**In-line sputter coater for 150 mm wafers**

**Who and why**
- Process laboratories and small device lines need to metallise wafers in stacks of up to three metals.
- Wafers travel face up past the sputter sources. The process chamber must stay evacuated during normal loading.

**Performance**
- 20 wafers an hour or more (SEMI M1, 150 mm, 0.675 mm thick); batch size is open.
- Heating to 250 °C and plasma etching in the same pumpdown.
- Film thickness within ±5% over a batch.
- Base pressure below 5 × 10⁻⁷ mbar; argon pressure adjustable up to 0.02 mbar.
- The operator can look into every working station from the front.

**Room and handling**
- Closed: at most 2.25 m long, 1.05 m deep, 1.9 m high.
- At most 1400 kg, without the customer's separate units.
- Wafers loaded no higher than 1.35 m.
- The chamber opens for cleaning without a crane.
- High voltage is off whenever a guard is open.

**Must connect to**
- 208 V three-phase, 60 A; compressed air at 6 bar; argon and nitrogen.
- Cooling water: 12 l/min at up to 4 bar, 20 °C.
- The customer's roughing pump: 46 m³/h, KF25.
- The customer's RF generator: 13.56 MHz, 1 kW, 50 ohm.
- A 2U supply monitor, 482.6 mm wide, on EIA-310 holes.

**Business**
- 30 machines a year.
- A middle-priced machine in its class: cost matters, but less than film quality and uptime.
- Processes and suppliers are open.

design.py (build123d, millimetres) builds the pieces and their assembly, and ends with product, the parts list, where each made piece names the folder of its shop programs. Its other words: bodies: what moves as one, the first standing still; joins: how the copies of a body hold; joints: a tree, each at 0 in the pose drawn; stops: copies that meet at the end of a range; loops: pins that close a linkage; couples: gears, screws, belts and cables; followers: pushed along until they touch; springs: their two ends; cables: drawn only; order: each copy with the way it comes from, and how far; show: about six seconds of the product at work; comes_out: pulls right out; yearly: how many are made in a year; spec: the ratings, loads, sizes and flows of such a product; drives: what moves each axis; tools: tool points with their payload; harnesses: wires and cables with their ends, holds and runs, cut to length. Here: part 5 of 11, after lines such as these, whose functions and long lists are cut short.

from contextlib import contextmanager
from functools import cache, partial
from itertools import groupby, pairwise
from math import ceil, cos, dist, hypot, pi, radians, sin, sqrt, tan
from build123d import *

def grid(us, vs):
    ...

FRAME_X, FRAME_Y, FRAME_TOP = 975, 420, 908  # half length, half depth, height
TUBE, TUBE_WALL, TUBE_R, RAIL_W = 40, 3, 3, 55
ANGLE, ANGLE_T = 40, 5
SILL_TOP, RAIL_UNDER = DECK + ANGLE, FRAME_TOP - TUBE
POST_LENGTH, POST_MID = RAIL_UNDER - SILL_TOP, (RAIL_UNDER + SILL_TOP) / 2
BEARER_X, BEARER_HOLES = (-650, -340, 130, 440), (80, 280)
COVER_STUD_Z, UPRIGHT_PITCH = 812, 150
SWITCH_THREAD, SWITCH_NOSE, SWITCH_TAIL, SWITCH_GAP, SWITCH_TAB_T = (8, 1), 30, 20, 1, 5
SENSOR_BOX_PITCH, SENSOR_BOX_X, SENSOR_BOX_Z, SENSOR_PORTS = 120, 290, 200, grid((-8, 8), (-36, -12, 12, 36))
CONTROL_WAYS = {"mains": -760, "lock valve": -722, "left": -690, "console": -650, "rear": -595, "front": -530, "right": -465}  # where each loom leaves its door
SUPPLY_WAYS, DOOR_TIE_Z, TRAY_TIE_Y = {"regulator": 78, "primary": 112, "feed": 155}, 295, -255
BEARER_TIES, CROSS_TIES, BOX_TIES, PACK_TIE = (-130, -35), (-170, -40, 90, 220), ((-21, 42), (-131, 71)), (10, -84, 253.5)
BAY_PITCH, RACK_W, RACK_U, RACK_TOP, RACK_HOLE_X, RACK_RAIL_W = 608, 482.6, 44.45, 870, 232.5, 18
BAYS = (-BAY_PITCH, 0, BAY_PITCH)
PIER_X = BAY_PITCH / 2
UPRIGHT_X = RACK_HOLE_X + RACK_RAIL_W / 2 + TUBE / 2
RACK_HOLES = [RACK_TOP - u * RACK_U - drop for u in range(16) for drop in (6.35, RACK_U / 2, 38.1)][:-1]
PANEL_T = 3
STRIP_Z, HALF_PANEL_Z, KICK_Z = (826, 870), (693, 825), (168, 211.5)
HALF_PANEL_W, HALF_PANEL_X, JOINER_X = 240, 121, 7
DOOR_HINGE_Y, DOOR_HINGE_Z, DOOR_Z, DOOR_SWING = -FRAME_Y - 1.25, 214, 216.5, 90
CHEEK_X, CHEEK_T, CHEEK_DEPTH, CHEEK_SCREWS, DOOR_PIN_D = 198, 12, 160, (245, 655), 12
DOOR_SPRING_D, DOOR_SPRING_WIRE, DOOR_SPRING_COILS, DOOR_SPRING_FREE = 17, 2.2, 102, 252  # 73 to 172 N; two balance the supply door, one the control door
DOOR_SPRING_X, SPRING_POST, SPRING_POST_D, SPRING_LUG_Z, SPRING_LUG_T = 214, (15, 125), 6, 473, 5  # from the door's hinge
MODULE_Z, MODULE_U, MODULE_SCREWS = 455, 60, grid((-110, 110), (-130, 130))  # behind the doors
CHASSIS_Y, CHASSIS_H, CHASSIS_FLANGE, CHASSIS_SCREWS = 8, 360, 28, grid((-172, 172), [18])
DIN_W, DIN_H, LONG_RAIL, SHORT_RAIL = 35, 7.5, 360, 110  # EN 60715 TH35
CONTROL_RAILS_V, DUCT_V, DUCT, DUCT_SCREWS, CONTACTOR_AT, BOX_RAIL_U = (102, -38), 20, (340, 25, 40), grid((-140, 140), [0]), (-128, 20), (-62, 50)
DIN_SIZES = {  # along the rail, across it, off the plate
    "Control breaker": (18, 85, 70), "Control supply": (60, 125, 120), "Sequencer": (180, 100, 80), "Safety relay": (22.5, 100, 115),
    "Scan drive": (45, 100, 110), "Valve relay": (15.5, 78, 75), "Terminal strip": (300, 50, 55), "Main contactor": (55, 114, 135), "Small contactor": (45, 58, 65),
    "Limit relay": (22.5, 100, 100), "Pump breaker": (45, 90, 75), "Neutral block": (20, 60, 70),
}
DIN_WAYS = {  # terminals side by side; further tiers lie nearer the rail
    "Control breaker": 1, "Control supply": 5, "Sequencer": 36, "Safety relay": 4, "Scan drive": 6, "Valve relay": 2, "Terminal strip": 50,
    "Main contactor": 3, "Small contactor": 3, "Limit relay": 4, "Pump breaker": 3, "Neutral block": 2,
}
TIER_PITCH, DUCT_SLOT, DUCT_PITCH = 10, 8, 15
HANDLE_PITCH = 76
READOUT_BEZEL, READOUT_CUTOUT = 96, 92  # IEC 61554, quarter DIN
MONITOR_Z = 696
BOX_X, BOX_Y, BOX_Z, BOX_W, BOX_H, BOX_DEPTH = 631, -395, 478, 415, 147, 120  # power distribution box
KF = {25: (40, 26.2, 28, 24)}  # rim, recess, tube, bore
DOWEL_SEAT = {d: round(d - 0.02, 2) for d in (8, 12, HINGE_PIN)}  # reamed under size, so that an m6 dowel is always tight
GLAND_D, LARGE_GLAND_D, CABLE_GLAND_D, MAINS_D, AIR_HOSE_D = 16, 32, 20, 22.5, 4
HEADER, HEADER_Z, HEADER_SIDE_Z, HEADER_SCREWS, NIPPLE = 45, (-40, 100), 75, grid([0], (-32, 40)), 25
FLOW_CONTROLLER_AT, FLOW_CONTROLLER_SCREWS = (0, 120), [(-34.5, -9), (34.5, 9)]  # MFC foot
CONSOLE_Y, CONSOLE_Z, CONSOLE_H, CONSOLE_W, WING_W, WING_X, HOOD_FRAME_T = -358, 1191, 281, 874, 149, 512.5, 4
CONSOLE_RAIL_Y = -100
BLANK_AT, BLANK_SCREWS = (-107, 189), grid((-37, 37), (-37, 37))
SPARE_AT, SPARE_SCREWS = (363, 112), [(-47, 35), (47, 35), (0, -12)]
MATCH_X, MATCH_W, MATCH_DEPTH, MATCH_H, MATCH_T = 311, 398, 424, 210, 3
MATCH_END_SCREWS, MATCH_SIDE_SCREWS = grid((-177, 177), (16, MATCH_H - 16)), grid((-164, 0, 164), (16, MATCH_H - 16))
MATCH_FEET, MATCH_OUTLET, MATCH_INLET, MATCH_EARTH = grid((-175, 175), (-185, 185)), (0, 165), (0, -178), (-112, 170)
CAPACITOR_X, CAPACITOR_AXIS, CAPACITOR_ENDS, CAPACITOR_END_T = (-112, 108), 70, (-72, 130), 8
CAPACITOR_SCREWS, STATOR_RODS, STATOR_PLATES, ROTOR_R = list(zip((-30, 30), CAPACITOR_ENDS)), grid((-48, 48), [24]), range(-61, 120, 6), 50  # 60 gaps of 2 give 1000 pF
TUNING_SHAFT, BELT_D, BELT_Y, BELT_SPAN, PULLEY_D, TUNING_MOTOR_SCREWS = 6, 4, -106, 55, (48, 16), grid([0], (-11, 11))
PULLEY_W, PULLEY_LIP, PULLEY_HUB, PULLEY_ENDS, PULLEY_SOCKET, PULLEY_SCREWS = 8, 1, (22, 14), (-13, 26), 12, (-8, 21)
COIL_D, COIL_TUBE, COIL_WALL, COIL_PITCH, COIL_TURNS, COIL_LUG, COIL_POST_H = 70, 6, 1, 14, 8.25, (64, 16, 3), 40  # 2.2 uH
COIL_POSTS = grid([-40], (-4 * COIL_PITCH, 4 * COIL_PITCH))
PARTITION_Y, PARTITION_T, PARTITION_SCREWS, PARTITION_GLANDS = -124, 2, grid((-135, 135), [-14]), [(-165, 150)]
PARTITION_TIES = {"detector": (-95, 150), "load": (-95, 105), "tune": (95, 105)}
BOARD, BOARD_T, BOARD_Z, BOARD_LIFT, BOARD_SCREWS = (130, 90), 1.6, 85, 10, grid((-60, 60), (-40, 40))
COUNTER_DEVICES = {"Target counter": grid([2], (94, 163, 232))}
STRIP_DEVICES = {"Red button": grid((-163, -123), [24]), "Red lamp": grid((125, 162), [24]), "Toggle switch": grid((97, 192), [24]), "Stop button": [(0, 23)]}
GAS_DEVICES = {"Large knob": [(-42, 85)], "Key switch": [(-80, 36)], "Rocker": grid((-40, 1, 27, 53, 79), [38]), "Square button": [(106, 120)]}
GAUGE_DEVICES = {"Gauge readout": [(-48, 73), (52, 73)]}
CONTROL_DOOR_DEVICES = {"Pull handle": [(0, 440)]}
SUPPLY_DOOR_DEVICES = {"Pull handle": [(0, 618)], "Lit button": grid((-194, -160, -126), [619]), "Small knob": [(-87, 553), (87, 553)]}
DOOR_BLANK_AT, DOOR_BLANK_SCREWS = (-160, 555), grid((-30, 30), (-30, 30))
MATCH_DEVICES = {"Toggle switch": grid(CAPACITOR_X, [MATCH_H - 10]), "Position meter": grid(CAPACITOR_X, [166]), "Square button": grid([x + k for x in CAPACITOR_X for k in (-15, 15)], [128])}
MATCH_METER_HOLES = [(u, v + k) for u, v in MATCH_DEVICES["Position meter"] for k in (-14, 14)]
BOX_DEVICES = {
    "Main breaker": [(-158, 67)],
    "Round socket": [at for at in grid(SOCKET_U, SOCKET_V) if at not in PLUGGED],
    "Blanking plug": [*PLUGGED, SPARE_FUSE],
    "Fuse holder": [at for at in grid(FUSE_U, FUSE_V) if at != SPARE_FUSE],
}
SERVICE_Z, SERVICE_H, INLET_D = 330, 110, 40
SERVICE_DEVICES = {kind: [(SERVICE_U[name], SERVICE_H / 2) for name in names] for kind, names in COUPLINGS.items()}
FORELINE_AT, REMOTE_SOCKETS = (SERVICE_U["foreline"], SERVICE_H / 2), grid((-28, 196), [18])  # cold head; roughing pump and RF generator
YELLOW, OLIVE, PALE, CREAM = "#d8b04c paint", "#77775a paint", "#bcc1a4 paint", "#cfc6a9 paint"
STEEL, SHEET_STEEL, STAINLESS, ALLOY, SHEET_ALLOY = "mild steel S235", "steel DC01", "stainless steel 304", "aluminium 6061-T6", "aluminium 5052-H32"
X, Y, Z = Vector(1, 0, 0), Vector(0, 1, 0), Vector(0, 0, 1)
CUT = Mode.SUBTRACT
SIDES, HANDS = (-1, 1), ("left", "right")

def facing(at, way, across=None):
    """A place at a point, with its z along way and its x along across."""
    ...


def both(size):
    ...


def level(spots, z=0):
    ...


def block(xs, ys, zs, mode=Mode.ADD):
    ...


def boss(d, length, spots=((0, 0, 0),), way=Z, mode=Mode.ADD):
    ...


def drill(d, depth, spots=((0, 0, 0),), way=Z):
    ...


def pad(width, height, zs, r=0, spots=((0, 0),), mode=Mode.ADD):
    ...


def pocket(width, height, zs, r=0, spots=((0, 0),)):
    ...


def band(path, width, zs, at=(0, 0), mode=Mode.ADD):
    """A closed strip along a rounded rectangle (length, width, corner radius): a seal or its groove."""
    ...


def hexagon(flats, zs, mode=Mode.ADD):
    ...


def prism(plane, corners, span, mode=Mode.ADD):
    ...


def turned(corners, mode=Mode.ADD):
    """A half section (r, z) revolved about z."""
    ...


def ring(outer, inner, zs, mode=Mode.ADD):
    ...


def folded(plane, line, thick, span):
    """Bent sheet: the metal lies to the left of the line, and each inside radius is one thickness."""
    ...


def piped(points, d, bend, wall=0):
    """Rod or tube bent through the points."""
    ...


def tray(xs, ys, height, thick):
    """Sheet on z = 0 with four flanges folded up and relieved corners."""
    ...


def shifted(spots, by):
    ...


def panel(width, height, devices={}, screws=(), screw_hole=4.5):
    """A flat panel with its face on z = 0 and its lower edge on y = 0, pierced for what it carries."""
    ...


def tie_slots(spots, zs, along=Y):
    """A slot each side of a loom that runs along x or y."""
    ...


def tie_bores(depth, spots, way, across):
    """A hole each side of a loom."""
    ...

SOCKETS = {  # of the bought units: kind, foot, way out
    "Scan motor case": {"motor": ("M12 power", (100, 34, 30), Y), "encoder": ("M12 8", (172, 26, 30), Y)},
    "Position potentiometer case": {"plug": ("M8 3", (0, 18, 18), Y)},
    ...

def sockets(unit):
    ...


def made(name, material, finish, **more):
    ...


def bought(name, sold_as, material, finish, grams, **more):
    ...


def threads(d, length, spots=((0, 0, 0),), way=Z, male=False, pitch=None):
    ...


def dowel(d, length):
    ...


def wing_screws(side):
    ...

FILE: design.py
@made("Counter panel", SHEET_ALLOY, PALE)
def make_counter_panel():
    with BuildPart() as sheet:
        panel(WING_W, CONSOLE_H, COUNTER_DEVICES, wing_screws(1))
    return sheet.part


def blanking_plate(width, height, r, screws):
    with BuildPart() as plate:
        pad(width, height, (0, 1.5), r)
        if screws:
            drill(3.4, 1.5, level(screws))
    return plate.part


@made("Tall blank", SHEET_ALLOY, PALE)
def make_tall_blank():
    return blanking_plate(89, 136, 1, BLANK_SCREWS)


@made("Wide blank", SHEET_ALLOY, PALE)
def make_wide_blank():
    return blanking_plate(120, 128, 5, SPARE_SCREWS)


@made("Door blank", SHEET_ALLOY, "aluminium")
def make_door_blank():
    return blanking_plate(84, 84, 6, DOOR_BLANK_SCREWS)


@made("Name plate", SHEET_ALLOY, "black anodised")
def make_name_plate():
    return blanking_plate(197, 33, 1, ())


# ---------------------------------------------------------------- matching network
MATCH_PAN_THREADS = shifted(PARTITION_SCREWS, (0, PARTITION_Y)) + COIL_POSTS + [MATCH_EARTH]
CAPACITOR_FEET = [at for x in CAPACITOR_X for at in shifted(CAPACITOR_SCREWS, (x, 0))]
TUNING_MOTOR_X = [x + s * BELT_SPAN for s, x in zip(SIDES, CAPACITOR_X)]


@made("Match pan", SHEET_ALLOY, CREAM)
def make_match_pan():
    with BuildPart() as pan:
        match_tray()
        drill(4.5, MATCH_T, level(MATCH_FEET + CAPACITOR_FEET + rail_screws(LONG_RAIL, (0, CONSOLE_RAIL_Y))))
        drill(4, MATCH_T, level(MATCH_PAN_THREADS))
        drill(CABLE_GLAND_D + 0.3, MATCH_T, level([MATCH_OUTLET]))
        drill(GLAND_D + 8, MATCH_T, level([MATCH_INLET]))
    return pan.part


def match_tray():
    x, y = MATCH_W / 2 - MATCH_T, MATCH_DEPTH / 2 - PANEL_T
    tray(both(x), both(y), 25, MATCH_T)
    drill(4, 2 * y, [(u, -y, z) for u, z in MATCH_END_SCREWS if z < 25], Y)
    drill(4, 2 * x, [(-x, v, z) for v, z in MATCH_SIDE_SCREWS if z < 25], X)


@made("Match lid", SHEET_ALLOY, CREAM)
def make_match_lid():
    with BuildPart() as lid:
        match_tray()
        pocket(16, 4 * MATCH_T, (0, MATCH_H), spots=grid(CAPACITOR_X, [MATCH_DEPTH / 2 - PANEL_T]))  # room for the two switches
    return lid.part


@made("Match side", SHEET_ALLOY, CREAM)
def make_match_side():
    with BuildPart() as side:
        block(both(MATCH_DEPTH / 2 - PANEL_T), (0, MATCH_H), (-MATCH_T, 0))
        drill(4.5, MATCH_T, level(MATCH_SIDE_SCREWS), -Z)
    return side.part


@made("Match front", SHEET_ALLOY, CREAM)
def make_match_front():
    with BuildPart() as sheet:
        panel(MATCH_W, MATCH_H, MATCH_DEVICES, MATCH_END_SCREWS)
        drill(4, PANEL_T, level(MATCH_METER_HOLES), -Z)
    return sheet.part


DETECTOR_AT, DETECTOR_SCREWS = (160, 125), grid([0], both(45))


@made("Match back", SHEET_ALLOY, CREAM)
def make_match_back():
    with BuildPart() as sheet:
        panel(MATCH_W, MATCH_H, screws=MATCH_END_SCREWS + shifted(DETECTOR_SCREWS, DETECTOR_AT))
        drill(20, PANEL_T, level([DETECTOR_AT]), -Z)
        pocket(5, 90, (-PANEL_T, 0), 2, grid(range(-120, 61, 20), [MATCH_H / 2]))  # vents
    return sheet.part


@bought("RF detector", "phase and magnitude detector 13.56 MHz, 50 ohm, with N jack", "aluminium", "aluminium", 420, threads=threads(4, 8, level(DETECTOR_SCREWS)))
def make_rf_detector():
    with BuildPart() as detector:
        pad(60, 120, (0, 38), 2)
        boss(20, 16, [(30, -28, 18)], X)
        boss(11, 10, [(30, 18, 18)], X)
        drill(4, 8, level(DETECTOR_SCREWS))
    return detector.part


CAPACITOR = "air variable capacitor 25-1000 pF, 3.5 kV, shaft 6, on steatite ends"
CAPACITOR_FACES = [y + s * CAPACITOR_END_T / 2 for s, y in zip(SIDES, CAPACITOR_ENDS)]
STATOR_STUD, WIPER_DROP = 8, 34


@bought("Capacitor end", CAPACITOR, "ceramic steatite", "white plastic", 160, threads=threads(4, 10, level(grid(both(CAPACITOR_SCREWS[0][0]), [0]))))
def make_capacitor_end():
    with BuildPart() as end:
        prism(Plane.XZ, [(-57, 0), (57, 0), (57, 36, 8), (16, CAPACITOR_AXIS + 14, 8), (-16, CAPACITOR_AXIS + 14, 8), (-57, 36, 8)], both(CAPACITOR_END_T / 2))
        drill(TUNING_SHAFT + 0.06, CAPACITOR_END_T, [(0, -CAPACITOR_END_T / 2, CAPACITOR_AXIS)], Y)
        drill(6, CAPACITOR_END_T, [(u, -CAPACITOR_END_T / 2, z) for u, z in STATOR_RODS], Y)
        drill(4, 10, level(grid(both(CAPACITOR_SCREWS[0][0]), [0])))
    return end.part


@bought("Capacitor stator", CAPACITOR, "aluminium", "aluminium", 560)
def make_capacitor_stator():  # its two rods are the terminals
    front, back = CAPACITOR_FACES
    with BuildPart() as stator:
        pad(112, 1, (16, CAPACITOR_AXIS - 1), spots=grid([0], STATOR_PLATES))
        drill(20, back - front, [(0, front, CAPACITOR_AXIS)], Y)
        boss(6, back - front + 2 * STATOR_STUD, [(u, front - STATOR_STUD, z) for u, z in STATOR_RODS], Y)
        boss(11, 4, [(u, y, z) for u, z in STATOR_RODS for y in (front - 4, back)], Y)
    return stator.part


@bought("Capacitor rotor", CAPACITOR, "aluminium", "aluminium", 380)
def make_capacitor_rotor():
    front, back = [y - s * (CAPACITOR_END_T / 2 + 0.1) for s, y in zip(SIDES, CAPACITOR_ENDS)]
    with BuildPart() as rotor:
        boss(2 * ROTOR_R, 1, [(0, y + (STATOR_PLATES.step - 1) / 2, 0) for y in STATOR_PLATES[:-1]], Y)
        block(both(ROTOR_R), (front, back), (0, ROTOR_R), CUT)
        boss(12, back - front, [(0, front, 0)], Y)
        boss(TUNING_SHAFT, back - front + 34, [(0, front - 22, 0)], Y)
    return rotor.part


@bought("Capacitor wiper", CAPACITOR, "phosphor bronze", "bronze", 8)
def make_capacitor_wiper():  # the rotor's terminal
    with BuildPart() as wiper:
        prism(Plane.XZ, [(-9, 9, 8), (-9, -WIPER_DROP - 6, 4), (9, -WIPER_DROP - 6, 4), (9, 9, 8)], (-1, 0))
        drill(TUNING_SHAFT + 0.02, 1, way=Y)
        boss(6, STATOR_STUD, [(0, 0, -WIPER_DROP)], Y)
    return wiper.part


def pulley(pitch, hub, ends):
    """For a round belt, with the groove about z = 0."""
    rim = pitch + 2 * PULLEY_LIP
    boss(hub, ends[1] - ends[0], [(0, 0, ends[0])])
    boss(rim, PULLEY_W, [(0, 0, -PULLEY_W / 2)])
    with BuildSketch(Plane.XZ) as seat:
        with Locations((rim / 2, 0)):
            SlotCenterToCenter(2 * PULLEY_LIP, BELT_D)
    revolve(seat.sketch, axis=Axis.Z, mode=CUT)

@made("Capacitor pulley", "PEEK", "#b9a888 plastic")
def make_capacitor_pulley():  # also the insulating coupling between the live rotor and its potentiometer
    with BuildPart() as wheel:
        pulley(PULLEY_D[0], PULLEY_HUB[0], PULLEY_ENDS)
        for s, z in zip(SIDES, PULLEY_ENDS):
            drill(TUNING_SHAFT, PULLEY_SOCKET, [(0, 0, z)], Z * -s)
        drill(4, PULLEY_HUB[0] / 2, [(0, 0, z) for z in PULLEY_SCREWS], X)
    return wheel.part


@made("Motor pulley", ALLOY, "aluminium")
def make_motor_pulley():
    with BuildPart() as wheel:
        pulley(PULLEY_D[1], PULLEY_HUB[1], (PULLEY_ENDS[0], PULLEY_W / 2))
        drill(TUNING_SHAFT, PULLEY_W / 2 - PULLEY_ENDS[0], [(0, 0, PULLEY_ENDS[0])])
        drill(4, PULLEY_HUB[1] / 2, [(0, 0, PULLEY_SCREWS[0])], X)
    return wheel.part


@bought("Tuning belt", "endless round polyurethane belt 4 x 200, stretched 8%", "rubber PU", "#d9772a plastic", 3)
def make_tuning_belt():
    large, small = [d / 2 for d in PULLEY_D]
    u = (large - small) / BELT_SPAN
    runs = [[(x + r * u, s * r * sqrt(1 - u * u)) for x, r in ((0, large), (BELT_SPAN, small))] for s in SIDES]
    with BuildPart() as belt:
        with BuildLine(mode=Mode.PRIVATE) as course:
            for run, (start, end), x in zip(runs, zip(*runs), (-large, BELT_SPAN + small)):
                Line(*run)
                ThreePointArc(start, (x, 0), end)
        wire = course.wire()
        with BuildSketch(Plane(wire @ 0, z_dir=wire % 0)):
            Circle(BELT_D / 2)
        sweep(path=wire)
    return belt.part


def small_shaft(tip):
    with BuildPart() as shaft:
        boss(TUNING_SHAFT, tip + 12, [(0, 0, -12)])
        boss(10, 4, [(0, 0, -10)])
    return shaft.part


def small_shaft_room():
    drill(TUNING_SHAFT + 0.06, 30, [(0, 0, -14)])
    drill(10.1, 4.1, [(0, 0, -10.05)])


TUNING_MOTOR = "DC spur gear motor 24 V 3 W, 30 rpm, 0.2 N m, shaft 6"


@bought("Tuning motor case", TUNING_MOTOR, "steel", "zinc steel", 150, threads=threads(3, 6, level(TUNING_MOTOR_SCREWS), -Z))
def make_tuning_motor_case():
    with BuildPart() as case:
        turned([(0, -48), (13, -48, 2), (13, -20), (16, -20), (16, 0), (6, 0), (6, PARTITION_T), (0, PARTITION_T)])
        small_shaft_room()
        drill(3, 6, level(TUNING_MOTOR_SCREWS), -Z)
    return case.part


@bought("Tuning motor shaft", TUNING_MOTOR, "steel", "steel", 10)
def make_tuning_motor_shaft():
    return small_shaft(24)


FEEDBACK = "servo potentiometer 10k, 300 deg, bush M10 x 0.75, shaft 6"


@bought("Feedback potentiometer case", FEEDBACK, "steel and plastics", "#2f6fb0 plastic", 20, threads=threads(10, 6, [(0, 0, -PARTITION_T)], male=True, pitch=0.75))
def make_feedback_potentiometer_case():
    with BuildPart() as case:
        turned([(0, -18), (11, -18), (11, -PARTITION_T), (5, -PARTITION_T), (5, 4), (0, 4)])
        small_shaft_room()
    return case.part


@bought("Feedback potentiometer shaft", FEEDBACK, "steel", "steel", 7)
def make_feedback_potentiometer_shaft():
    return small_shaft(15)


@made("Match coil", "copper", "silver")
def make_match_coil():
    with BuildPart() as coil:
        with BuildLine(mode=Mode.PRIVATE):
            path = Helix(COIL_PITCH, COIL_TURNS * COIL_PITCH, COIL_D / 2)
        with BuildSketch(Plane(path @ 0, z_dir=path % 0)):
            Circle(COIL_TUBE / 2)
            Circle(COIL_TUBE / 2 - COIL_WALL, mode=CUT)
        sweep(path=path, is_frenet=True)
    return coil.part


@made("Coil lug", "copper", "silver")
def make_coil_lug():
    with BuildPart() as lug:
        pad(*COIL_LUG[:2], (0, COIL_LUG[2]), 3, [(COIL_LUG[0] / 2 - 10, 0)])
        drill(4.5, COIL_LUG[2])
    return lug.part


@bought("Coil post", "glazed steatite stand-off 16 x 40, M4 stud and socket", "ceramic", "white plastic", 22, threads=threads(4, MATCH_T, way=-Z, male=True) + threads(4, 10, [(0, 0, COIL_POST_H)], -Z))
def make_coil_post():
    with BuildPart() as post:
        turned([(0, -MATCH_T), (2, -MATCH_T), (2, 0), (8, 0, 1), (8, COIL_POST_H, 1), (0, COIL_POST_H)])
        drill(4, 10, [(0, 0, COIL_POST_H)], -Z)
    return post.part


@made("Match partition", SHEET_ALLOY, "aluminium")
def make_match_partition():  # screens motors and board from the RF side
    with BuildPart() as sheet:
        folded(Plane.YZ, [(-24, 0), (0, 0), (0, MATCH_H - 3 * MATCH_T)], PARTITION_T, both(MATCH_W / 2 - 4 * MATCH_T))
        drill(4.5, PARTITION_T, level(PARTITION_SCREWS))
        drill(10.2, PARTITION_T, [(x, 0, CAPACITOR_AXIS) for x in CAPACITOR_X], -Y)
        drill(12.2, PARTITION_T, [(x, 0, CAPACITOR_AXIS) for x in TUNING_MOTOR_X], -Y)
        drill(3.4, PARTITION_T, [(x + u, 0, CAPACITOR_AXIS + v) for x in TUNING_MOTOR_X for u, v in TUNING_MOTOR_SCREWS], -Y)
        drill(GLAND_D, PARTITION_T, [(x, 0, z) for x, z in PARTITION_GLANDS], -Y)
        drill(3, PARTITION_T, [(u, 0, BOARD_Z + v) for u, v in BOARD_SCREWS], -Y)
        tie_bores(PARTITION_T, [(u, 0, z) for u, z in PARTITION_TIES.values()], -Y, Z)
    return sheet.part


@made("Servo board", "FR4", "green")
def make_servo_board():  # turns the detector's phase and magnitude errors into the two motors' currents
    with BuildPart() as board:
        pad(*BOARD, (0, BOARD_T))
        drill(3.2, BOARD_T, level(BOARD_SCREWS))
    return board.part


@bought("Board spacer", "brass hexagon spacer M3 x 10, male and female", "brass", "nickel", 2, threads=threads(3, 5, way=-Z, male=True) + threads(3, 6, [(0, 0, BOARD_LIFT)], -Z))
def make_board_spacer():
    with BuildPart() as spacer:
        hexagon(5.5, (0, BOARD_LIFT))
        boss(3, 5, way=-Z)
        drill(3, 6, [(0, 0, BOARD_LIFT)], -Z)
    return spacer.part


# ---------------------------------------------------------------- rack panels and doors
def rack_screws(zs, holes, us=both(RACK_HOLE_X)):
    return grid(us, [RACK_HOLES[k] - zs[0] for k in holes])


STRIP_SCREWS, KICK_SCREWS, MONITOR_SCREWS = rack_screws(STRIP_Z, (0, 2)), rack_screws(KICK_Z, (45, 46)), rack_screws([MONITOR_Z], (6, 10))
GAS_CHASSIS_SCREWS, DOOR_LOCK_HOLES = grid(both(92), (13, 54)), {"control door": 14, "supply door": 2}


def half_panel_screws(side):
    return rack_screws(HALF_PANEL_Z, (5, 9), [side * (u - HALF_PANEL_X) for u in (RACK_HOLE_X, JOINER_X)])


@made("Power strip panel", SHEET_ALLOY, PALE)
def make_power_strip_panel():
    with BuildPart() as sheet:
        panel(RACK_W, STRIP_Z[1] - STRIP_Z[0], STRIP_DEVICES, STRIP_SCREWS, 6)
    return sheet.part


@made("Gas panel", SHEET_ALLOY, "#bdb8b4 paint")
def make_gas_panel():
    with BuildPart() as sheet:
        panel(HALF_PANEL_W, HALF_PANEL_Z[1] - HALF_PANEL_Z[0], GAS_DEVICES, half_panel_screws(-1), 6)
        drill(3.4, PANEL_T, level(GAS_CHASSIS_SCREWS), -Z)
    return sheet.part


@made("Gauge panel", SHEET_ALLOY, "aluminium")
def make_gauge_panel():
    with BuildPart() as sheet:
        panel(HALF_PANEL_W, HALF_PANEL_Z[1] - HALF_PANEL_Z[0], GAUGE_DEVICES, half_panel_screws(1), 6)
    return sheet.part


@made("Panel joiner", SHEET_ALLOY, "aluminium")
def make_panel_joiner():
    with BuildPart() as sheet:
        panel(28, 104, screws=rack_screws(HALF_PANEL_Z, (5, 9), both(JOINER_X)), screw_hole=5)
    return sheet.part


@made("Gas chassis", SHEET_ALLOY, "aluminium")
def make_gas_chassis():
    with BuildPart() as chassis:
        folded(Plane.XZ, [(-100, 58), (-100, 0), (100, 0), (100, 58)], 1.5, (-172, -3))
        folded(Plane.YZ, [(0, 18), (0, 0), (175, 0), (175, 58)], 1.5, both(97))
        for s in SIDES:
            folded(Plane.XY, [(s * 88, 0), (s * 100, 0), (s * 100, 10)][::s], 1.5, (46, 58))
        drill(3, 1.5, [(u, 0, v - 2) for u, v in GAS_CHASSIS_SCREWS], Y)
        drill(4.5, 1.5, level(shifted(FLOW_CONTROLLER_SCREWS, FLOW_CONTROLLER_AT)))
    return chassis.part


@made("Kick strip", SHEET_ALLOY, PALE)
def make_kick_strip():
    with BuildPart() as sheet:
        panel(RACK_W, KICK_Z[1] - KICK_Z[0], screws=KICK_SCREWS, screw_hole=6)
    return sheet.part


DOOR_SCREWS, DOOR_EDGE_HOLES = grid(both(CHEEK_X), [z - DOOR_Z for z in CHEEK_SCREWS]), (14, 30, 42)


def door(top, devices, lock_hole):
    panel(RACK_W, top - DOOR_Z, devices, DOOR_SCREWS)
    drill(5.2, PANEL_T, level(rack_screws([DOOR_Z], sorted({lock_hole, *DOOR_EDGE_HOLES}))), -Z)


@made("Control door", SHEET_ALLOY, PALE)
def make_control_door():
    with BuildPart() as sheet:
        door(HALF_PANEL_Z[0] - 1, CONTROL_DOOR_DEVICES, DOOR_LOCK_HOLES["control door"])
    return sheet.part


@made("Supply door", SHEET_ALLOY, PALE)
def make_supply_door():
    with BuildPart() as sheet:
        door(RACK_TOP - 2, SUPPLY_DOOR_DEVICES, DOOR_LOCK_HOLES["supply door"])
        drill(3, PANEL_T, level(shifted(DOOR_BLANK_SCREWS, DOOR_BLANK_AT)), -Z)
    return sheet.part


PIANO_HINGE, KNUCKLES = "aluminium continuous hinge 32 x 1, 440 long, undrilled", range(-220, 220, 20)


def hinge_leaf(way, own, other):
    block(both(220), (1.25, 2.25), (0, way * 16))
    drill(5.2, 20.2, [(x - 0.1, 0, 0) for x in other], X)
    boss(4.5, 19.8, [(x + 0.1, 0, 0) for x in own], X)


@bought("Door hinge fixed leaf", PIANO_HINGE, SHEET_ALLOY, PALE, 29)
def make_door_hinge_fixed_leaf():
    with BuildPart() as leaf:
        hinge_leaf(-1, KNUCKLES[::2], KNUCKLES[1::2])
        boss(2, 439, [(-219.5, 0, 0)], X)
    return leaf.part


@bought("Door hinge moving leaf", PIANO_HINGE, SHEET_ALLOY, PALE, 25)
def make_door_hinge_moving_leaf():
    with BuildPart() as leaf:
        hinge_leaf(1, KNUCKLES[1::2], KNUCKLES[::2])
        drill(2.1, 440, [(-220, 0, 0)], X)
    return leaf.part


DOOR_STOP = (190, DOOR_HINGE_Y + FRAME_Y - ANGLE_T - DOOR_PIN_D / 2)  # the pin meets the back of the rack rail when the door lies flat
DOOR_SWITCH = (CHEEK_X + 26, DOOR_HINGE_Y + DOOR_STOP[0], SILL_TOP - SWITCH_TAB_T)  # under the pin of the shut door
DOOR_SPRINGS = {"control door": (1,), "supply door": SIDES}
SPRING_LUG = Vector(0, TUBE + SPRING_LUG_T / 2 - FRAME_Y - DOOR_HINGE_Y, SPRING_LUG_Z)  # the crown of the upper hook
DOOR_SPRING_WAY = (SPRING_LUG - Vector(0, *SPRING_POST)).normalized()
DOOR_SPRING_LENGTH = round((SPRING_LUG - Vector(0, *SPRING_POST)).length + (SPRING_POST_D + DOOR_SPRING_WIRE) / 2, 2)
SINK_AT, SINK_SCREWS, RELAY_AT, RELAY_SCREWS = (105, 131), grid([0], both(55)), (45, 362), grid([0], both(50))
SINK_T, TRANSISTOR_SCREWS, TRANSISTOR_PINS = 4, grid([0], both(15)), grid(both(5.5), [2])  # TO-3


@made("Door cheek", SHEET_ALLOY, "#4a4436 paint")
def make_door_cheek():
    front, half = -FRAME_Y - DOOR_HINGE_Y, CHEEK_T / 2
    with BuildPart() as cheek:
        prism(Plane.YZ, [(front, 20), (100, 20, 20), (170, -30, 10), (208, -30, 10), (208, 10, 10), (CHEEK_DEPTH, 50), (CHEEK_DEPTH, 430), (front, 458)], both(half))
        prism(Plane.YZ, [(25, 215, 15), (135, 215, 15), (135, 395, 15), (85, 395, 15), (85, 295, 15), (25, 295, 15)], both(half), CUT)
        drill(4, 16, [(0, front, z - DOOR_HINGE_Z) for z in CHEEK_SCREWS], Y)
        prism(Plane.YZ, [(SINK_AT[0] + u, SINK_AT[1] + v, 6) for u, v in ((-12, -22), (12, -22), (12, 22), (-12, 22))], both(half), CUT)  # the transistor's leads
        drill(4.5, CHEEK_T, [(-half, CHASSIS_Y + w, MODULE_Z + v - DOOR_HINGE_Z) for v, w in CHASSIS_SCREWS], X)
        drill(DOWEL_SEAT[DOOR_PIN_D], CHEEK_T, [(-half, *DOOR_STOP)], X)
        drill(SPRING_POST_D, CHEEK_T, [(-half, *SPRING_POST)], X)
        drill(4, CHEEK_T, [(-half, *at) for at in shifted(SINK_SCREWS, SINK_AT) + shifted(RELAY_SCREWS, RELAY_AT)], X)
    return cheek.part


@bought("Door stop pin", "hardened dowel 12 m6 x 40", "steel", "steel", 35)
def make_door_stop_pin():
    return dowel(DOOR_PIN_D, 40)


@made("Door spring", "spring steel", "zinc steel")
def make_door_spring():  # hooked on a post of the door and a lug of the frame
    r = (DOOR_SPRING_D - DOOR_SPRING_WIRE) / 2
    coil = 2 * r - 1.5 * DOOR_SPRING_WIRE
    with BuildPart() as spring:
        ring(DOOR_SPRING_D, DOOR_SPRING_D - 2 * DOOR_SPRING_WIRE, (coil, DOOR_SPRING_LENGTH - coil))
        with Locations([facing((0, 0, z), Y) for z in (r, DOOR_SPRING_LENGTH - r)]):
            Torus(r, DOOR_SPRING_WIRE / 2)
        block(both(DOOR_SPRING_D), both(DOOR_SPRING_D), (0, DOOR_SPRING_LENGTH), Mode.INTERSECT)  # the fitted length is between the middles of the hooks' wire
    return spring.part


@bought("Spring post", "headed anchor post for a tension spring, M6 x 10, 13.5 high", "steel C45", "blackened steel", 6, threads=threads(SPRING_POST_D, 10, way=-Z, male=True))
def make_spring_post():
    with BuildPart() as post:
        boss(SPRING_POST_D, 22, [(0, 0, -10)])
        hexagon(10, (0, 1.4))
        boss(9, 2, [(0, 0, 11.5)])
    return post.part


@made("Spring lug", STEEL, YELLOW)
def make_spring_lug():
    with BuildPart() as lug:
        prism(Plane.XZ, [(-8, -8, 2), (UPRIGHT_X - DOOR_SPRING_X + 10, -8), (UPRIGHT_X - DOOR_SPRING_X + 10, 17), (-8, 17, 8)], both(SPRING_LUG_T / 2))
        drill(6, SPRING_LUG_T, [(0, -SPRING_LUG_T / 2, 0)], Y)
    return lug.part


def chassis():
    """A channel between the cheeks, with its back to the door, so that the gear lies face up on the open door."""
    half = CHEEK_X - CHEEK_T / 2
    folded(Plane.XZ, [(-half, CHASSIS_FLANGE), (-half, 0), (half, 0), (half, CHASSIS_FLANGE)], PANEL_T, both(CHASSIS_H / 2))
    drill(4, 2 * half, [(-half, *at) for at in CHASSIS_SCREWS], X)


def rail_screws(length, centre=(0, 0)):
    return shifted(grid(both(length / 2 - 15), [0]), centre)


@made("Chassis plate", SHEET_ALLOY, "#4a4436 paint")
def make_chassis_plate():
    with BuildPart() as plate:
        chassis()
        drill(5.5, PANEL_T, level(shifted(MODULE_SCREWS, (MODULE_U, 0))))
        drill(4, PANEL_T, level(rail_screws(SHORT_RAIL, CONTACTOR_AT)))
        tie_slots([(BAYS[1] - x, DOOR_TIE_Z - MODULE_Z) for x in SUPPLY_WAYS.values()], (0, PANEL_T))
    return plate.part


@made("Control plate", SHEET_ALLOY, "#4a4436 paint")
def make_control_plate():
    with BuildPart() as plate:
        chassis()
        drill(4, PANEL_T, level([at for v in CONTROL_RAILS_V for at in rail_screws(LONG_RAIL, (0, v))] + shifted(DUCT_SCREWS, (0, DUCT_V))))
        tie_slots([(BAYS[0] - x, DOOR_TIE_Z - MODULE_Z) for x in CONTROL_WAYS.values()], (0, PANEL_T))
    return plate.part


def din_rail(length):
    half = [(0, 0), (13.5, 0), (13.5, DIN_H - 1), (DIN_W / 2, DIN_H - 1), (DIN_W / 2, DIN_H), (12.5, DIN_H), (12.5, 1), (0, 1)]
    with BuildPart() as rail:
        prism(Plane.YZ, half, both(length / 2))
        mirror(about=Plane.XZ)
        drill(4.5, 1, level(rail_screws(length)))
    return rail.part


@bought("Long mounting rail", "top-hat rail TH35 x 7.5, 360 long", "steel", "zinc steel", 125)
def make_long_mounting_rail():
    return din_rail(LONG_RAIL)


@bought("Short mounting rail", "top-hat rail TH35 x 7.5, 110 long", "steel", "zinc steel", 38)
def make_short_mounting_rail():
    return din_rail(SHORT_RAIL)


def din_entry(name, way, tier=0, side=-1):
    """Where a wire enters the lower (-1) or upper (1) shoulder; tier 0 is the one furthest from the rail."""
    width, height, depth = DIN_SIZES[name]
    return (width * ((way + 0.5) / DIN_WAYS[name] - 0.5), side * height / 2, depth - 20 - TIER_PITCH * tier)


def din_device(name):
    """A case that clips on a TH35 rail, with terminals on each shoulder."""
    width, height, depth = DIN_SIZES[name]
    lip, shoulder = DIN_W / 2, depth - 12
    half = [(0, DIN_H), (lip, DIN_H), (lip, DIN_H - 1), (lip - 0.6, DIN_H - 1), (lip + 0.5, 3), (height / 2, 3), (height / 2, shoulder), (height / 2 - 14, shoulder), (height / 2 - 14, depth), (0, depth)]
    with BuildPart() as case:
        prism(Plane.YZ, half, both(width / 2))
        mirror(about=Plane.XZ)
        drill(4, 4, level(grid([din_entry(name, k)[0] for k in range(DIN_WAYS[name])], both(height / 2 - 7)), shoulder), -Z)
        if name in SOCKETS:
            sockets(name)
    return case.part


@bought("Control breaker", "rail-mounted circuit breaker 120 V 6 A", "plastics", "white plastic", 120)
def make_control_breaker():
    return din_device("Control breaker")


@bought("Control supply", "rail-mounted power supply, 120 V to 24 V 10 A", "aluminium and electronics", "aluminium", 900)
def make_control_supply():
    return din_device("Control supply")


@bought("Sequencer", "rail-mounted sequence controller 24 V 16 W, 24 inputs, 16 outputs, 24 analogue and digital channels, seven D-sub panel ports with 1 A supplies", "plastics and electronics", "grey plastic", 680)
def make_sequencer():
    return din_device("Sequencer")


@bought("Safety relay", "rail-mounted two-channel safety relay 24 V 2 W", "plastics and electronics", "#e0c020 plastic", 190)
def make_safety_relay():
    return din_device("Safety relay")


@bought("Limit relay", "rail-mounted safety temperature limiter 24 V 2 W, set to 300 C, hand reset", "plastics and electronics", "grey plastic", 180)
def make_limit_relay():  # drops a second contactor in the lamps' feed, so that a welded first one cannot keep them on
    return din_device("Limit relay")


@bought("Scan drive", "rail-mounted four-quadrant DC motor drive 24 V 5 A", "plastics and electronics", "#3f7f5c plastic", 280)
def make_scan_drive():
    return din_device("Scan drive")


@bought("Valve relay", "rail-mounted relay 24 V, two changeover contacts 8 A", "plastics", "#c8402c plastic", 70)
def make_valve_relay():
    return din_device("Valve relay")


@bought("Terminal strip", "rail-mounted three-tier terminal strip, 3 x 50 ways of 2.5 mm2, with jumper combs, earth and fuse terminals and end clamps", "plastics", "#b9ad94 plastic", 800)
def make_terminal_strip():
    return din_device("Terminal strip")


@bought("Main contactor", "rail-mounted three-pole contactor 208 V 65 A, coil 24 V", "plastics and copper", "dark grey plastic", 900)
def make_main_contactor():
    return din_device("Main contactor")


@bought("Small contactor", "rail-mounted three-pole contactor 208 V 12 A, coil 24 V", "plastics and copper", "dark grey plastic", 220)
def make_small_contactor():
    return din_device("Small contactor")


@bought("Pump breaker", "rail-mounted three-pole motor-protective breaker 208 V, 2.5 to 4 A, trips on a lost phase", "plastics and copper", "grey plastic", 260)
def make_pump_breaker():
    return din_device("Pump breaker")


@bought("Neutral block", "rail-mounted neutral and earth distribution block 80 A, 2 x 8 ways to 16 mm2, its earth side bonded to the rail", "plastics and copper", "#3f6fb0 plastic", 110)
def make_neutral_block():
    return din_device("Neutral block")


DUCT_SLOTS = [(k + 0.5) * DUCT_PITCH for k in range(-11, 11)]


@bought("Wire duct", "slotted wiring duct 25 x 40, 340 long", "PVC", "grey plastic", 60)
def make_wire_duct():
    length, width, height = DUCT
    with BuildPart() as duct:
        pad(length, width, (0, height))
        pocket(length, width - 3, (1.5, height))
        pocket(DUCT_SLOT, width, (10, height), spots=grid(DUCT_SLOTS, [0]))
        drill(4.5, 1.5, level(DUCT_SCREWS))
    return duct.part


@bought("DC regulator", "thyristor regulator for a 10 kW 700 V magnetron supply, 208 V", "steel and electronics", "grey paint", 9000, threads=threads(5, 10, level(MODULE_SCREWS)))
def make_dc_regulator():
    with BuildPart() as case:
        pad(250, 300, (0, 120), 4)
        pocket(10, 300, (85, 120), spots=grid(range(-112, 113, 14), [0]))  # cooling fins
        drill(5, 10, level(MODULE_SCREWS))
        sockets("DC regulator")
    return case.part


@made("Heat sink", "aluminium 6063-T6", "aluminium")
def make_heat_sink():
    with BuildPart() as sink:
        pad(106, 144, (0, SINK_T))
        pad(2, 144, (SINK_T, 18), spots=grid([s * u for s in SIDES for u in (22, 32, 42, 52)], [0]))
        drill(4.5, SINK_T, level(SINK_SCREWS + TRANSISTOR_PINS))
        drill(3, SINK_T, level(TRANSISTOR_SCREWS))
    return sink.part


@bought("Drive transistor", "power transistor TO-3, 60 V 15 A, with insulating kit", "steel", "nickel", 12)
def make_drive_transistor():  # takes the scan motor's braking current
    with BuildPart() as transistor:
        prism(Plane.XY, [(0, -23, 4), (16, 0, 12), (0, 23, 4), (-16, 0, 12)], (0, 2))
        turned([(0, 2), (10, 2), (10, 8, 2), (0, 8)])
        boss(1, 12, level(TRANSISTOR_PINS), -Z)
        drill(3.4, 2, level(TRANSISTOR_SCREWS))
    return transistor.part


def lugged_box(width, length, height, pitch, hole, lug=3):
    """A small case with a fixing lug at each end of its length, along y."""
    pad(width, length, (0, height), 3)
    pad(16, pitch + 14, (0, lug), 3)
    drill(hole, lug, level(grid([0], both(pitch / 2))))


@bought("Relay box", "enclosed interlock relay 24 V", "plastics", "#b9ad94 plastic", 110)
def make_relay_box():
    with BuildPart() as case:
        lugged_box(50, 84, 18, 100, 4.5)
        sockets("Relay box")
    return case.part


@bought("Sensor box", "junction box for eight M8 leads, 24 V", "plastics", "#e0c020 plastic", 90)
def make_sensor_box():
    with BuildPart() as case:
        lugged_box(32, 100, 18, SENSOR_BOX_PITCH, 4.5)
        boss(10, 12, level(SENSOR_PORTS, 18))
        sockets("Sensor box")
    return case.part


# ---------------------------------------------------------------- right bay
MONITOR = "rack-mounted sputter supply monitor, 2U, 120 V 30 W"
MONITOR_KEYS, MONITOR_POWER, MONITOR_WINDOW = grid((-154, -129, -104, -79, 6, 31, 56), [20]), (159, 24), (-117, 62)


@bought("Monitor front", MONITOR, "steel and electronics", "#35302a paint", 3940)
def make_monitor_front():
    with BuildPart() as front:
        panel(RACK_W, 88, screws=MONITOR_SCREWS, screw_hole=6)
        add(make_monitor_keypad(), mode=CUT)
        band((108, 78, 3), 1.5, (0, 0.6), (-117, 45))
        band((80, 38, 3), 1.5, (0, 0.6), (32, 26))
        pad(19, 19, (0, 4), 1.5, [MONITOR_POWER])
        block(both(215), (2, 86), (-PANEL_T - 152, -PANEL_T))
        with Locations(*[(u, 86, -82) for u in range(-170, 111, 10)]):
            Box(4, 6, 76, mode=CUT)  # vents
        sockets("Monitor front")
    return front.part


@bought("Monitor keypad", MONITOR, "plastics", "#2f8fc0 plastic", 10)
def make_monitor_keypad():
    (first, v), (last, _) = MONITOR_KEYS[0], MONITOR_KEYS[-1]
    with BuildPart() as keypad:
        pad(17, 15, (-PANEL_T, 2), 1.5, MONITOR_KEYS)
        block((first, last), (v - 5, v + 5), (-PANEL_T, 1 - PANEL_T))
    return keypad.part


@bought("Monitor display", MONITOR, "glass", "#8a8468 plastic", 6)
def make_monitor_display():
    with BuildPart() as window:
        pad(96, 26, (0, 1), 1.5)
    return window.part


BOX_SCREWS, BOX_GLANDS = grid(both(BOX_W / 2 - 4), (15, BOX_H - 15)), {"mains": (-158, 118), "feed": (-158, 24), "branches": (140, BOX_H / 2)}
CHROMATE = "#c9a56a paint"


@made("Distribution panel", SHEET_ALLOY, CHROMATE)
def make_distribution_panel():
    with BuildPart() as sheet:
        panel(BOX_W, BOX_H, BOX_DEVICES, BOX_SCREWS, 3.4)
    return sheet.part


@made("Distribution case", SHEET_ALLOY, "#6b5a48 paint")
def make_distribution_case():
    with BuildPart() as case:
        folded(Plane.YZ, [(PANEL_T, 0), (BOX_DEPTH, 0), (BOX_DEPTH, BOX_H), (PANEL_T, BOX_H)], 2, both(BOX_W / 2))
        drill(4.5, 2, level(grid(both(BOX_W / 2 - 4), (30, 90))))
        drill(3.4, 2, [(u, BOX_DEPTH, z) for u, z in BOX_SCREWS], -Y)
        drill(LARGE_GLAND_D, 2, [(u, BOX_DEPTH, z) for u, z in BOX_GLANDS.values()], -Y)
        drill(4, 2, [(u, BOX_DEPTH, z) for middle in BOX_RAIL_U for u, z in rail_screws(SHORT_RAIL, (middle, BOX_H / 2))], -Y)
        tie_bores(2, [(u, BOX_DEPTH, z) for u, z in BOX_TIES], -Y, Z)
    return case.part


@made("Distribution end", ALLOY, "aluminium")
def make_distribution_end():
    with BuildPart() as end:
        prism(Plane.YZ, [(PANEL_T, 2), (BOX_DEPTH - 2, 2, 3), (BOX_DEPTH - 2, BOX_H - 2, 3), (PANEL_T, BOX_H - 2)], both(4))
        for y, way in ((PANEL_T, Y), (BOX_DEPTH - 2, -Y)):
            drill(3, 9, [(0, y, z) for u, z in BOX_SCREWS if u > 0], way)
        drill(4, 10, level(grid([0], (30, 90)), 2))
    return end.part


# ---------------------------------------------------------------- switches, lamps and meters; the panel's face is z = 0
CENTRE, METER_STUDS, HANDLE_FEET, SOCKET_SCREWS = [(0, 0)], grid(both(40), [-20]), grid(both(HANDLE_PITCH / 2), [0]), [(-11, -11), (11, 11)]
CUTOUTS = {
    "Panel meter": [(50.5, CENTRE), (3.4, METER_STUDS)], "Pull handle": [(4.5, HANDLE_FEET)], "Round socket": [(20.2, CENTRE), (3, SOCKET_SCREWS)],
    "Lit button": [((24, 18), CENTRE)], "Red button": [((22, 18), CENTRE)], "Red lamp": [((16, 16), CENTRE)], "Square button": [((12, 12), CENTRE)],
    "Rocker": [((14, 24), CENTRE)], "Stop button": [((22, 30), CENTRE)], "Process timer": [((68, 68), CENTRE)], "Target counter": [((50, 48), CENTRE)],
    "Gauge readout": [((READOUT_CUTOUT, READOUT_CUTOUT), CENTRE)], "Position meter": [((14, 8), CENTRE)], "Main breaker": [((70, 52), CENTRE)],
    "Inlet valve": [(25.6, CENTRE)], "Key switch": [(16, CENTRE)], "Blanking plug": [(20, CENTRE)], "Fuse holder": [(13, CENTRE)], "Height lamp": [(8, CENTRE)], "Station lamp": [(3, CENTRE)],
    "Toggle switch": [(6.2, CENTRE)], "Large knob": [(10.2, CENTRE)], "Small knob": [(10.2, CENTRE)], "Bulkhead": [(25.6, CENTRE)], "Tube bulkhead": [(25.6, CENTRE)],
    "Mains inlet": [(INLET_D + 0.3, CENTRE)],
}
DEPTHS = {  # from the panel's face to the terminals
    "Panel meter": 32, "Round socket": 14, "Lit button": 26, "Red button": 24, "Red lamp": 24, "Square button": 24, "Rocker": 20, "Stop button": 40, "Process timer": 70,
    "Target counter": 60, "Gauge readout": 150, "Position meter": 24, "Main breaker": 60, "Key switch": 28, "Blanking plug": 7, "Fuse holder": 40, "Height lamp": 14,
    "Station lamp": 8, "Toggle switch": 15, "Potentiometer": 19,
}


def snap_body(name):
    """The body behind the panel, with the spring catches that hold it there."""
    size, depth = CUTOUTS[name][0][0], DEPTHS[name]
    if isinstance(size, tuple):
        a, b = size[0] / 2 - 0.1, size[1] / 2 - 0.1
        block(both(a), both(b), (-depth, 0))
        prism(Plane.XZ, [(-a - 0.6, -PANEL_T), (-a, -PANEL_T - 4), (a, -PANEL_T - 4), (a + 0.6, -PANEL_T)], both(b / 2))
    else:
        r = size / 2 - 0.1
        turned([(0, 0), (0, -depth), (r, -depth), (r, -PANEL_T - 3), (r + 0.5, -PANEL_T), (r, -PANEL_T), (r, 0)])


METER = "moving-coil panel meter 100 x 65, 1 mA"
LIT_BUTTON = "snap-in illuminated push button 28 x 22, 24 V"
READOUT = "snap-in vacuum gauge readout, quarter DIN, 24 V"
TIMER = "snap-in dial process timer 78 x 78, 24 V"
COUNTER = "snap-in kilowatt-hour counter with reset, 24 V"
STOP = "snap-in emergency off button, two break contacts"


@bought("Panel meter", METER, "plastics", "black plastic", 150, threads=threads(3, 7, level(METER_STUDS)))
def make_panel_meter():
    with BuildPart() as meter:
        pad(100, 65, (0, 16), 2)
        pocket(92, 37, (13, 14.5), spots=[(0, 11)])
        pocket(89, 34, (14.5, 16), spots=[(0, 11)])  # the bezel laps the scale
        boss(50, DEPTHS["Panel meter"], way=-Z)
        drill(3, 7, level(METER_STUDS))
    return meter.part

@bought("Panel meter scale", METER, "plastics", "#dcd8d0 plastic", 6)
def make_panel_meter_scale():
    with BuildPart() as scale:
        pad(92, 37, (13, 14.5), spots=[(0, 11)])
        with BuildSketch(Plane.XY.offset(14.5)):
            with Locations((0, -40)):
                with PolarLocations(60, 11, 55, 70, endpoint=True):
                    Rectangle(5, 0.7)
        extrude(amount=-0.4, mode=CUT)
        prism(Plane.XY, [(-20, -5), (-19, -5), (-33, 14), (-33.5, 14)], (14.5, 15.2))  # needle
    return scale.part


@bought("Lit button", LIT_BUTTON, "plastics", "black plastic", 14)
def make_lit_button():
    with BuildPart() as button:
        snap_body("Lit button")
        pad(28, 22, (0, 5), 1)
    return button.part


@bought("Lit button lens", LIT_BUTTON, "plastics", "#ddd2bc plastic", 1)
def make_lit_button_lens():
    with BuildPart() as lens:
        pad(18, 13, (5, 8), 1)
    return lens.part


def plain_button(name, width, height):
    with BuildPart() as button:
        snap_body(name)
        pad(width, height, (0, 2), 1)
        pad(width - 4, height - 4, (2, 6), 1)
    return button.part


@bought("Red button", "snap-in illuminated push button 26 x 22, 24 V", "plastics", "#7c1f24 plastic", 12)
def make_red_button():
    return plain_button("Red button", 26, 22)


@bought("Red lamp", "snap-in indicator lamp 20 x 20, 24 V", "plastics", "#7c1f24 plastic", 7)
def make_red_lamp():
    return plain_button("Red lamp", 20, 20)


@bought("Square button", "snap-in illuminated push button 16 x 16, 24 V", "plastics", "#8c2420 plastic", 5)
def make_square_button():
    return plain_button("Square button", 16, 16)


@bought("Position meter", "snap-in edgewise indicator 18 x 12, 1 mA", "plastics", "dark grey plastic", 4)
def make_position_meter():
    return plain_button("Position meter", 18, 12)


@bought("Rocker", "snap-in rocker switch 18 x 28, 24 V", "plastics", "black plastic", 8)
def make_rocker():
    with BuildPart() as switch:
        snap_body("Rocker")
        pad(18, 28, (0, 2), 1)
        prism(Plane.YZ, [(-11, 2), (11, 2), (11, 4), (0, 5), (-11, 9)], both(6.5))
    return switch.part


@bought("Stop button", STOP, "plastics", "#c42a26 plastic", 33)
def make_stop_button():
    with BuildPart() as button:
        snap_body("Stop button")
        pad(29, 38, (0, 2), 1)
        turned([(0, 2), (6, 2), (6, 9), (9, 9), (9, 16, 3), (0, 16)])
    return button.part


@bought("Process timer", TIMER, "plastics", "#a39c92 plastic", 325)
def make_process_timer():
    with BuildPart() as timer:
        snap_body("Process timer")
        pad(78, 78, (0, 8), 4)
        turned([(0, 8), (33, 8), (33, 16), (30, 16), (30, 13), (15, 13), (13, 26, 2), (0, 26)])
        with BuildSketch(Plane.XY.offset(13)):
            with PolarLocations(25, 20):
                Rectangle(6, 0.8)
        extrude(amount=-0.4, mode=CUT)
    return timer.part


@bought("Target counter", COUNTER, "plastics", "#4a3e2a plastic", 169)
def make_target_counter():
    with BuildPart() as counter:
        snap_body("Target counter")
        pad(62, 60, (0, 4), 2)
        pad(44, 46, (4, 8), 1)
        pocket(7, 10, (6, 8), spots=grid((-13.5, -4.5, 4.5, 13.5), [13]))
        pad(30, 6, (8, 10), 1, [(0, -17)])
    return counter.part


@bought("Gauge readout", READOUT, "aluminium and electronics", "#b4aeaa plastic", 700)
def make_gauge_readout():
    with BuildPart() as readout:
        snap_body("Gauge readout")
        pad(READOUT_BEZEL, READOUT_BEZEL, (0, 22), 3)
        pocket(84, 84, (19, 22), 1)
        pocket(84, 1, (18.4, 19), spots=[(0, -9)])
        pad(44, 3, (19, 19.5), spots=[(-14, -34)])
        boss(11, 10, level(grid((-35, -10), [-34]), 19))
        boss(6, 6, level(grid((-22, 3), [-34]), 19))
        sockets("Gauge readout")
    return readout.part


@bought("Gauge readout display", READOUT, "plastics", "#35202c plastic", 1)
def make_gauge_readout_display():
    with BuildPart() as window:
        pad(45, 18, (19, 20), 1, [(-8, 19)])
    return window.part


@bought("Main breaker", "snap-in three-pole breaker 208 V 60 A", "plastics", "black plastic", 330)
def make_main_breaker():
    with BuildPart() as breaker:
        snap_body("Main breaker")
        pad(80, 60, (0, 3), 2)
        pad(10, 14, (3, 16), 2, grid((-20, 0, 20), [2]))
        boss(7, 56, [(-28, 2, 16)], X)
    return breaker.part


def round_device(name, head):
    with BuildPart() as device:
        snap_body(name)
        turned([(0, 0), *head, (0, head[-1][1])])
    return device.part


@bought("Key switch", "snap-in key switch 16, 24 V", "zinc", "chrome", 30)
def make_key_switch():
    return round_device("Key switch", [(11, 0), (10, 4), (7, 4), (7, 6)])


@bought("Blanking plug", "snap-in steel hole plug 20", "steel", "zinc steel", 8)
def make_blanking_plug():
    return round_device("Blanking plug", [(12.5, 0), (11, 1.5)])


@bought("Fuse holder", "snap-in fuse holder with fuse 6.3 x 32", "plastics", "black plastic", 12)
def make_fuse_holder():
    return round_device("Fuse holder", [(9, 0), (9, 4), (7.5, 4), (7, 17, 1.5)])


@bought("Height lamp", "snap-in indicator lamp 8, 24 V", "plastics", "#2a2024 plastic", 3)
def make_height_lamp():
    return round_device("Height lamp", [(6, 0), (6, 9), (4, 9), (4, 14, 2)])


@bought("Station lamp", "snap-in LED indicator 3, 24 V", "plastics", "#4a2018 plastic", 0.1)
def make_station_lamp():
    return round_device("Station lamp", [(2.2, 0), (1.5, 1.5)])


@bought("Round socket", "flanged circular receptacle, 9 pins", "plastics", "black plastic", 14)
def make_round_socket():
    with BuildPart() as socket:
        pad(29, 29, (0, 2.5), 3)
        boss(20, DEPTHS["Round socket"], way=-Z)
        ring(23, 18, (2.5, 14))
        drill(3.4, 2.5, level(SOCKET_SCREWS))
    return socket.part


@bought("Pull handle", "chromed bow handle 76, M4", "steel", "chrome", 48, threads=threads(4, 10, level(HANDLE_FEET)))
def make_pull_handle():
    with BuildPart() as handle:
        piped([(-HANDLE_PITCH / 2, 0, 0), (-HANDLE_PITCH / 2, 0, 30), (HANDLE_PITCH / 2, 0, 30), (HANDLE_PITCH / 2, 0, 0)], 8, 12)
        drill(4, 10, level(HANDLE_FEET))
    return handle.part


@bought("Toggle switch", "miniature toggle switch, bush M6 x 0.75, 24 V", "steel and plastics", "chrome", 5, threads=threads(6, 8, [(0, 0, -PANEL_T)], male=True, pitch=0.75))
def make_toggle_switch():
    with BuildPart() as switch:
        pad(12, 13, (-DEPTHS["Toggle switch"], -PANEL_T))
        turned([(0, -PANEL_T), (3, -PANEL_T), (3, 5), (1.2, 5), (1.8, 16, 1), (0, 16)])
    return switch.part


@bought("Potentiometer", "panel potentiometer 10k, bush M10 x 0.75, knurled shaft 6", "steel and plastics", "zinc steel", 22, threads=threads(10, 6, [(0, 0, -PANEL_T)], male=True, pitch=0.75))
def make_potentiometer():
    back = -DEPTHS["Potentiometer"]
    with BuildPart() as pot:
        turned([(0, back), (11, back), (11, -PANEL_T), (5, -PANEL_T), (5, 3), (3, 3), (3, 14), (0, 14)])
    return pot.part


def panel_nut(d, flats):
    with BuildPart() as nut:
        hexagon(flats, (0, 2))
        drill(d, 2)
    return nut.part


@bought("Switch nut", "bush nut M6 x 0.75", "brass", "chrome", 0.7, threads=threads(6, 2, pitch=0.75))
def make_switch_nut():
    return panel_nut(6, 9)


@bought("Potentiometer nut", "bush nut M10 x 0.75", "brass", "chrome", 1.1, threads=threads(10, 2, pitch=0.75))
def make_potentiometer_nut():
    return panel_nut(10, 13)


def control_knob(skirt, d):
    with BuildPart() as knob:
        turned([(2.99, 3.5), (skirt / 2, 3.5), (skirt / 2, 8), (d / 2, 10), (d / 2 - 0.5, 20, 1.5), (0, 20), (0, 14), (2.99, 14)])
        block(both(0.5), (1, d / 2), (19.5, 20), CUT)  # index line
    return knob.part


@bought("Large knob", "push-on skirted knob 23", "plastics", "black plastic", 5)
def make_large_knob():
    return control_knob(23, 17)


@bought("Small knob", "push-on knob 16", "plastics", "black plastic", 2.5)
def make_small_knob():
    return control_knob(16, 13)


# ---------------------------------------------------------------- services inside the frame
SERVICE_SCREWS = grid(both(PIER_X), [POST_MID - UPRIGHT_PITCH - SERVICE_Z])
SKID_PITCH = (BEARER_X[1] - BEARER_X[0], BEARER_HOLES[1] - BEARER_HOLES[0])
SKID_SCREWS = grid(both(SKID_PITCH[0] / 2), both(SKID_PITCH[1] / 2))


@made("Service panel", SHEET_ALLOY, "aluminium")
def make_service_panel():
    with BuildPart() as sheet:
        panel(BAY_PITCH + TUBE, SERVICE_H, {**SERVICE_DEVICES, "Round socket": REMOTE_SOCKETS}, SERVICE_SCREWS, 6.6)
        drill(KF[25][0] + 2, PANEL_T, level([FORELINE_AT]), -Z)
        drill(5.5, PANEL_T, level(shifted(HEADER_SCREWS, FORELINE_AT)), -Z)
    return sheet.part
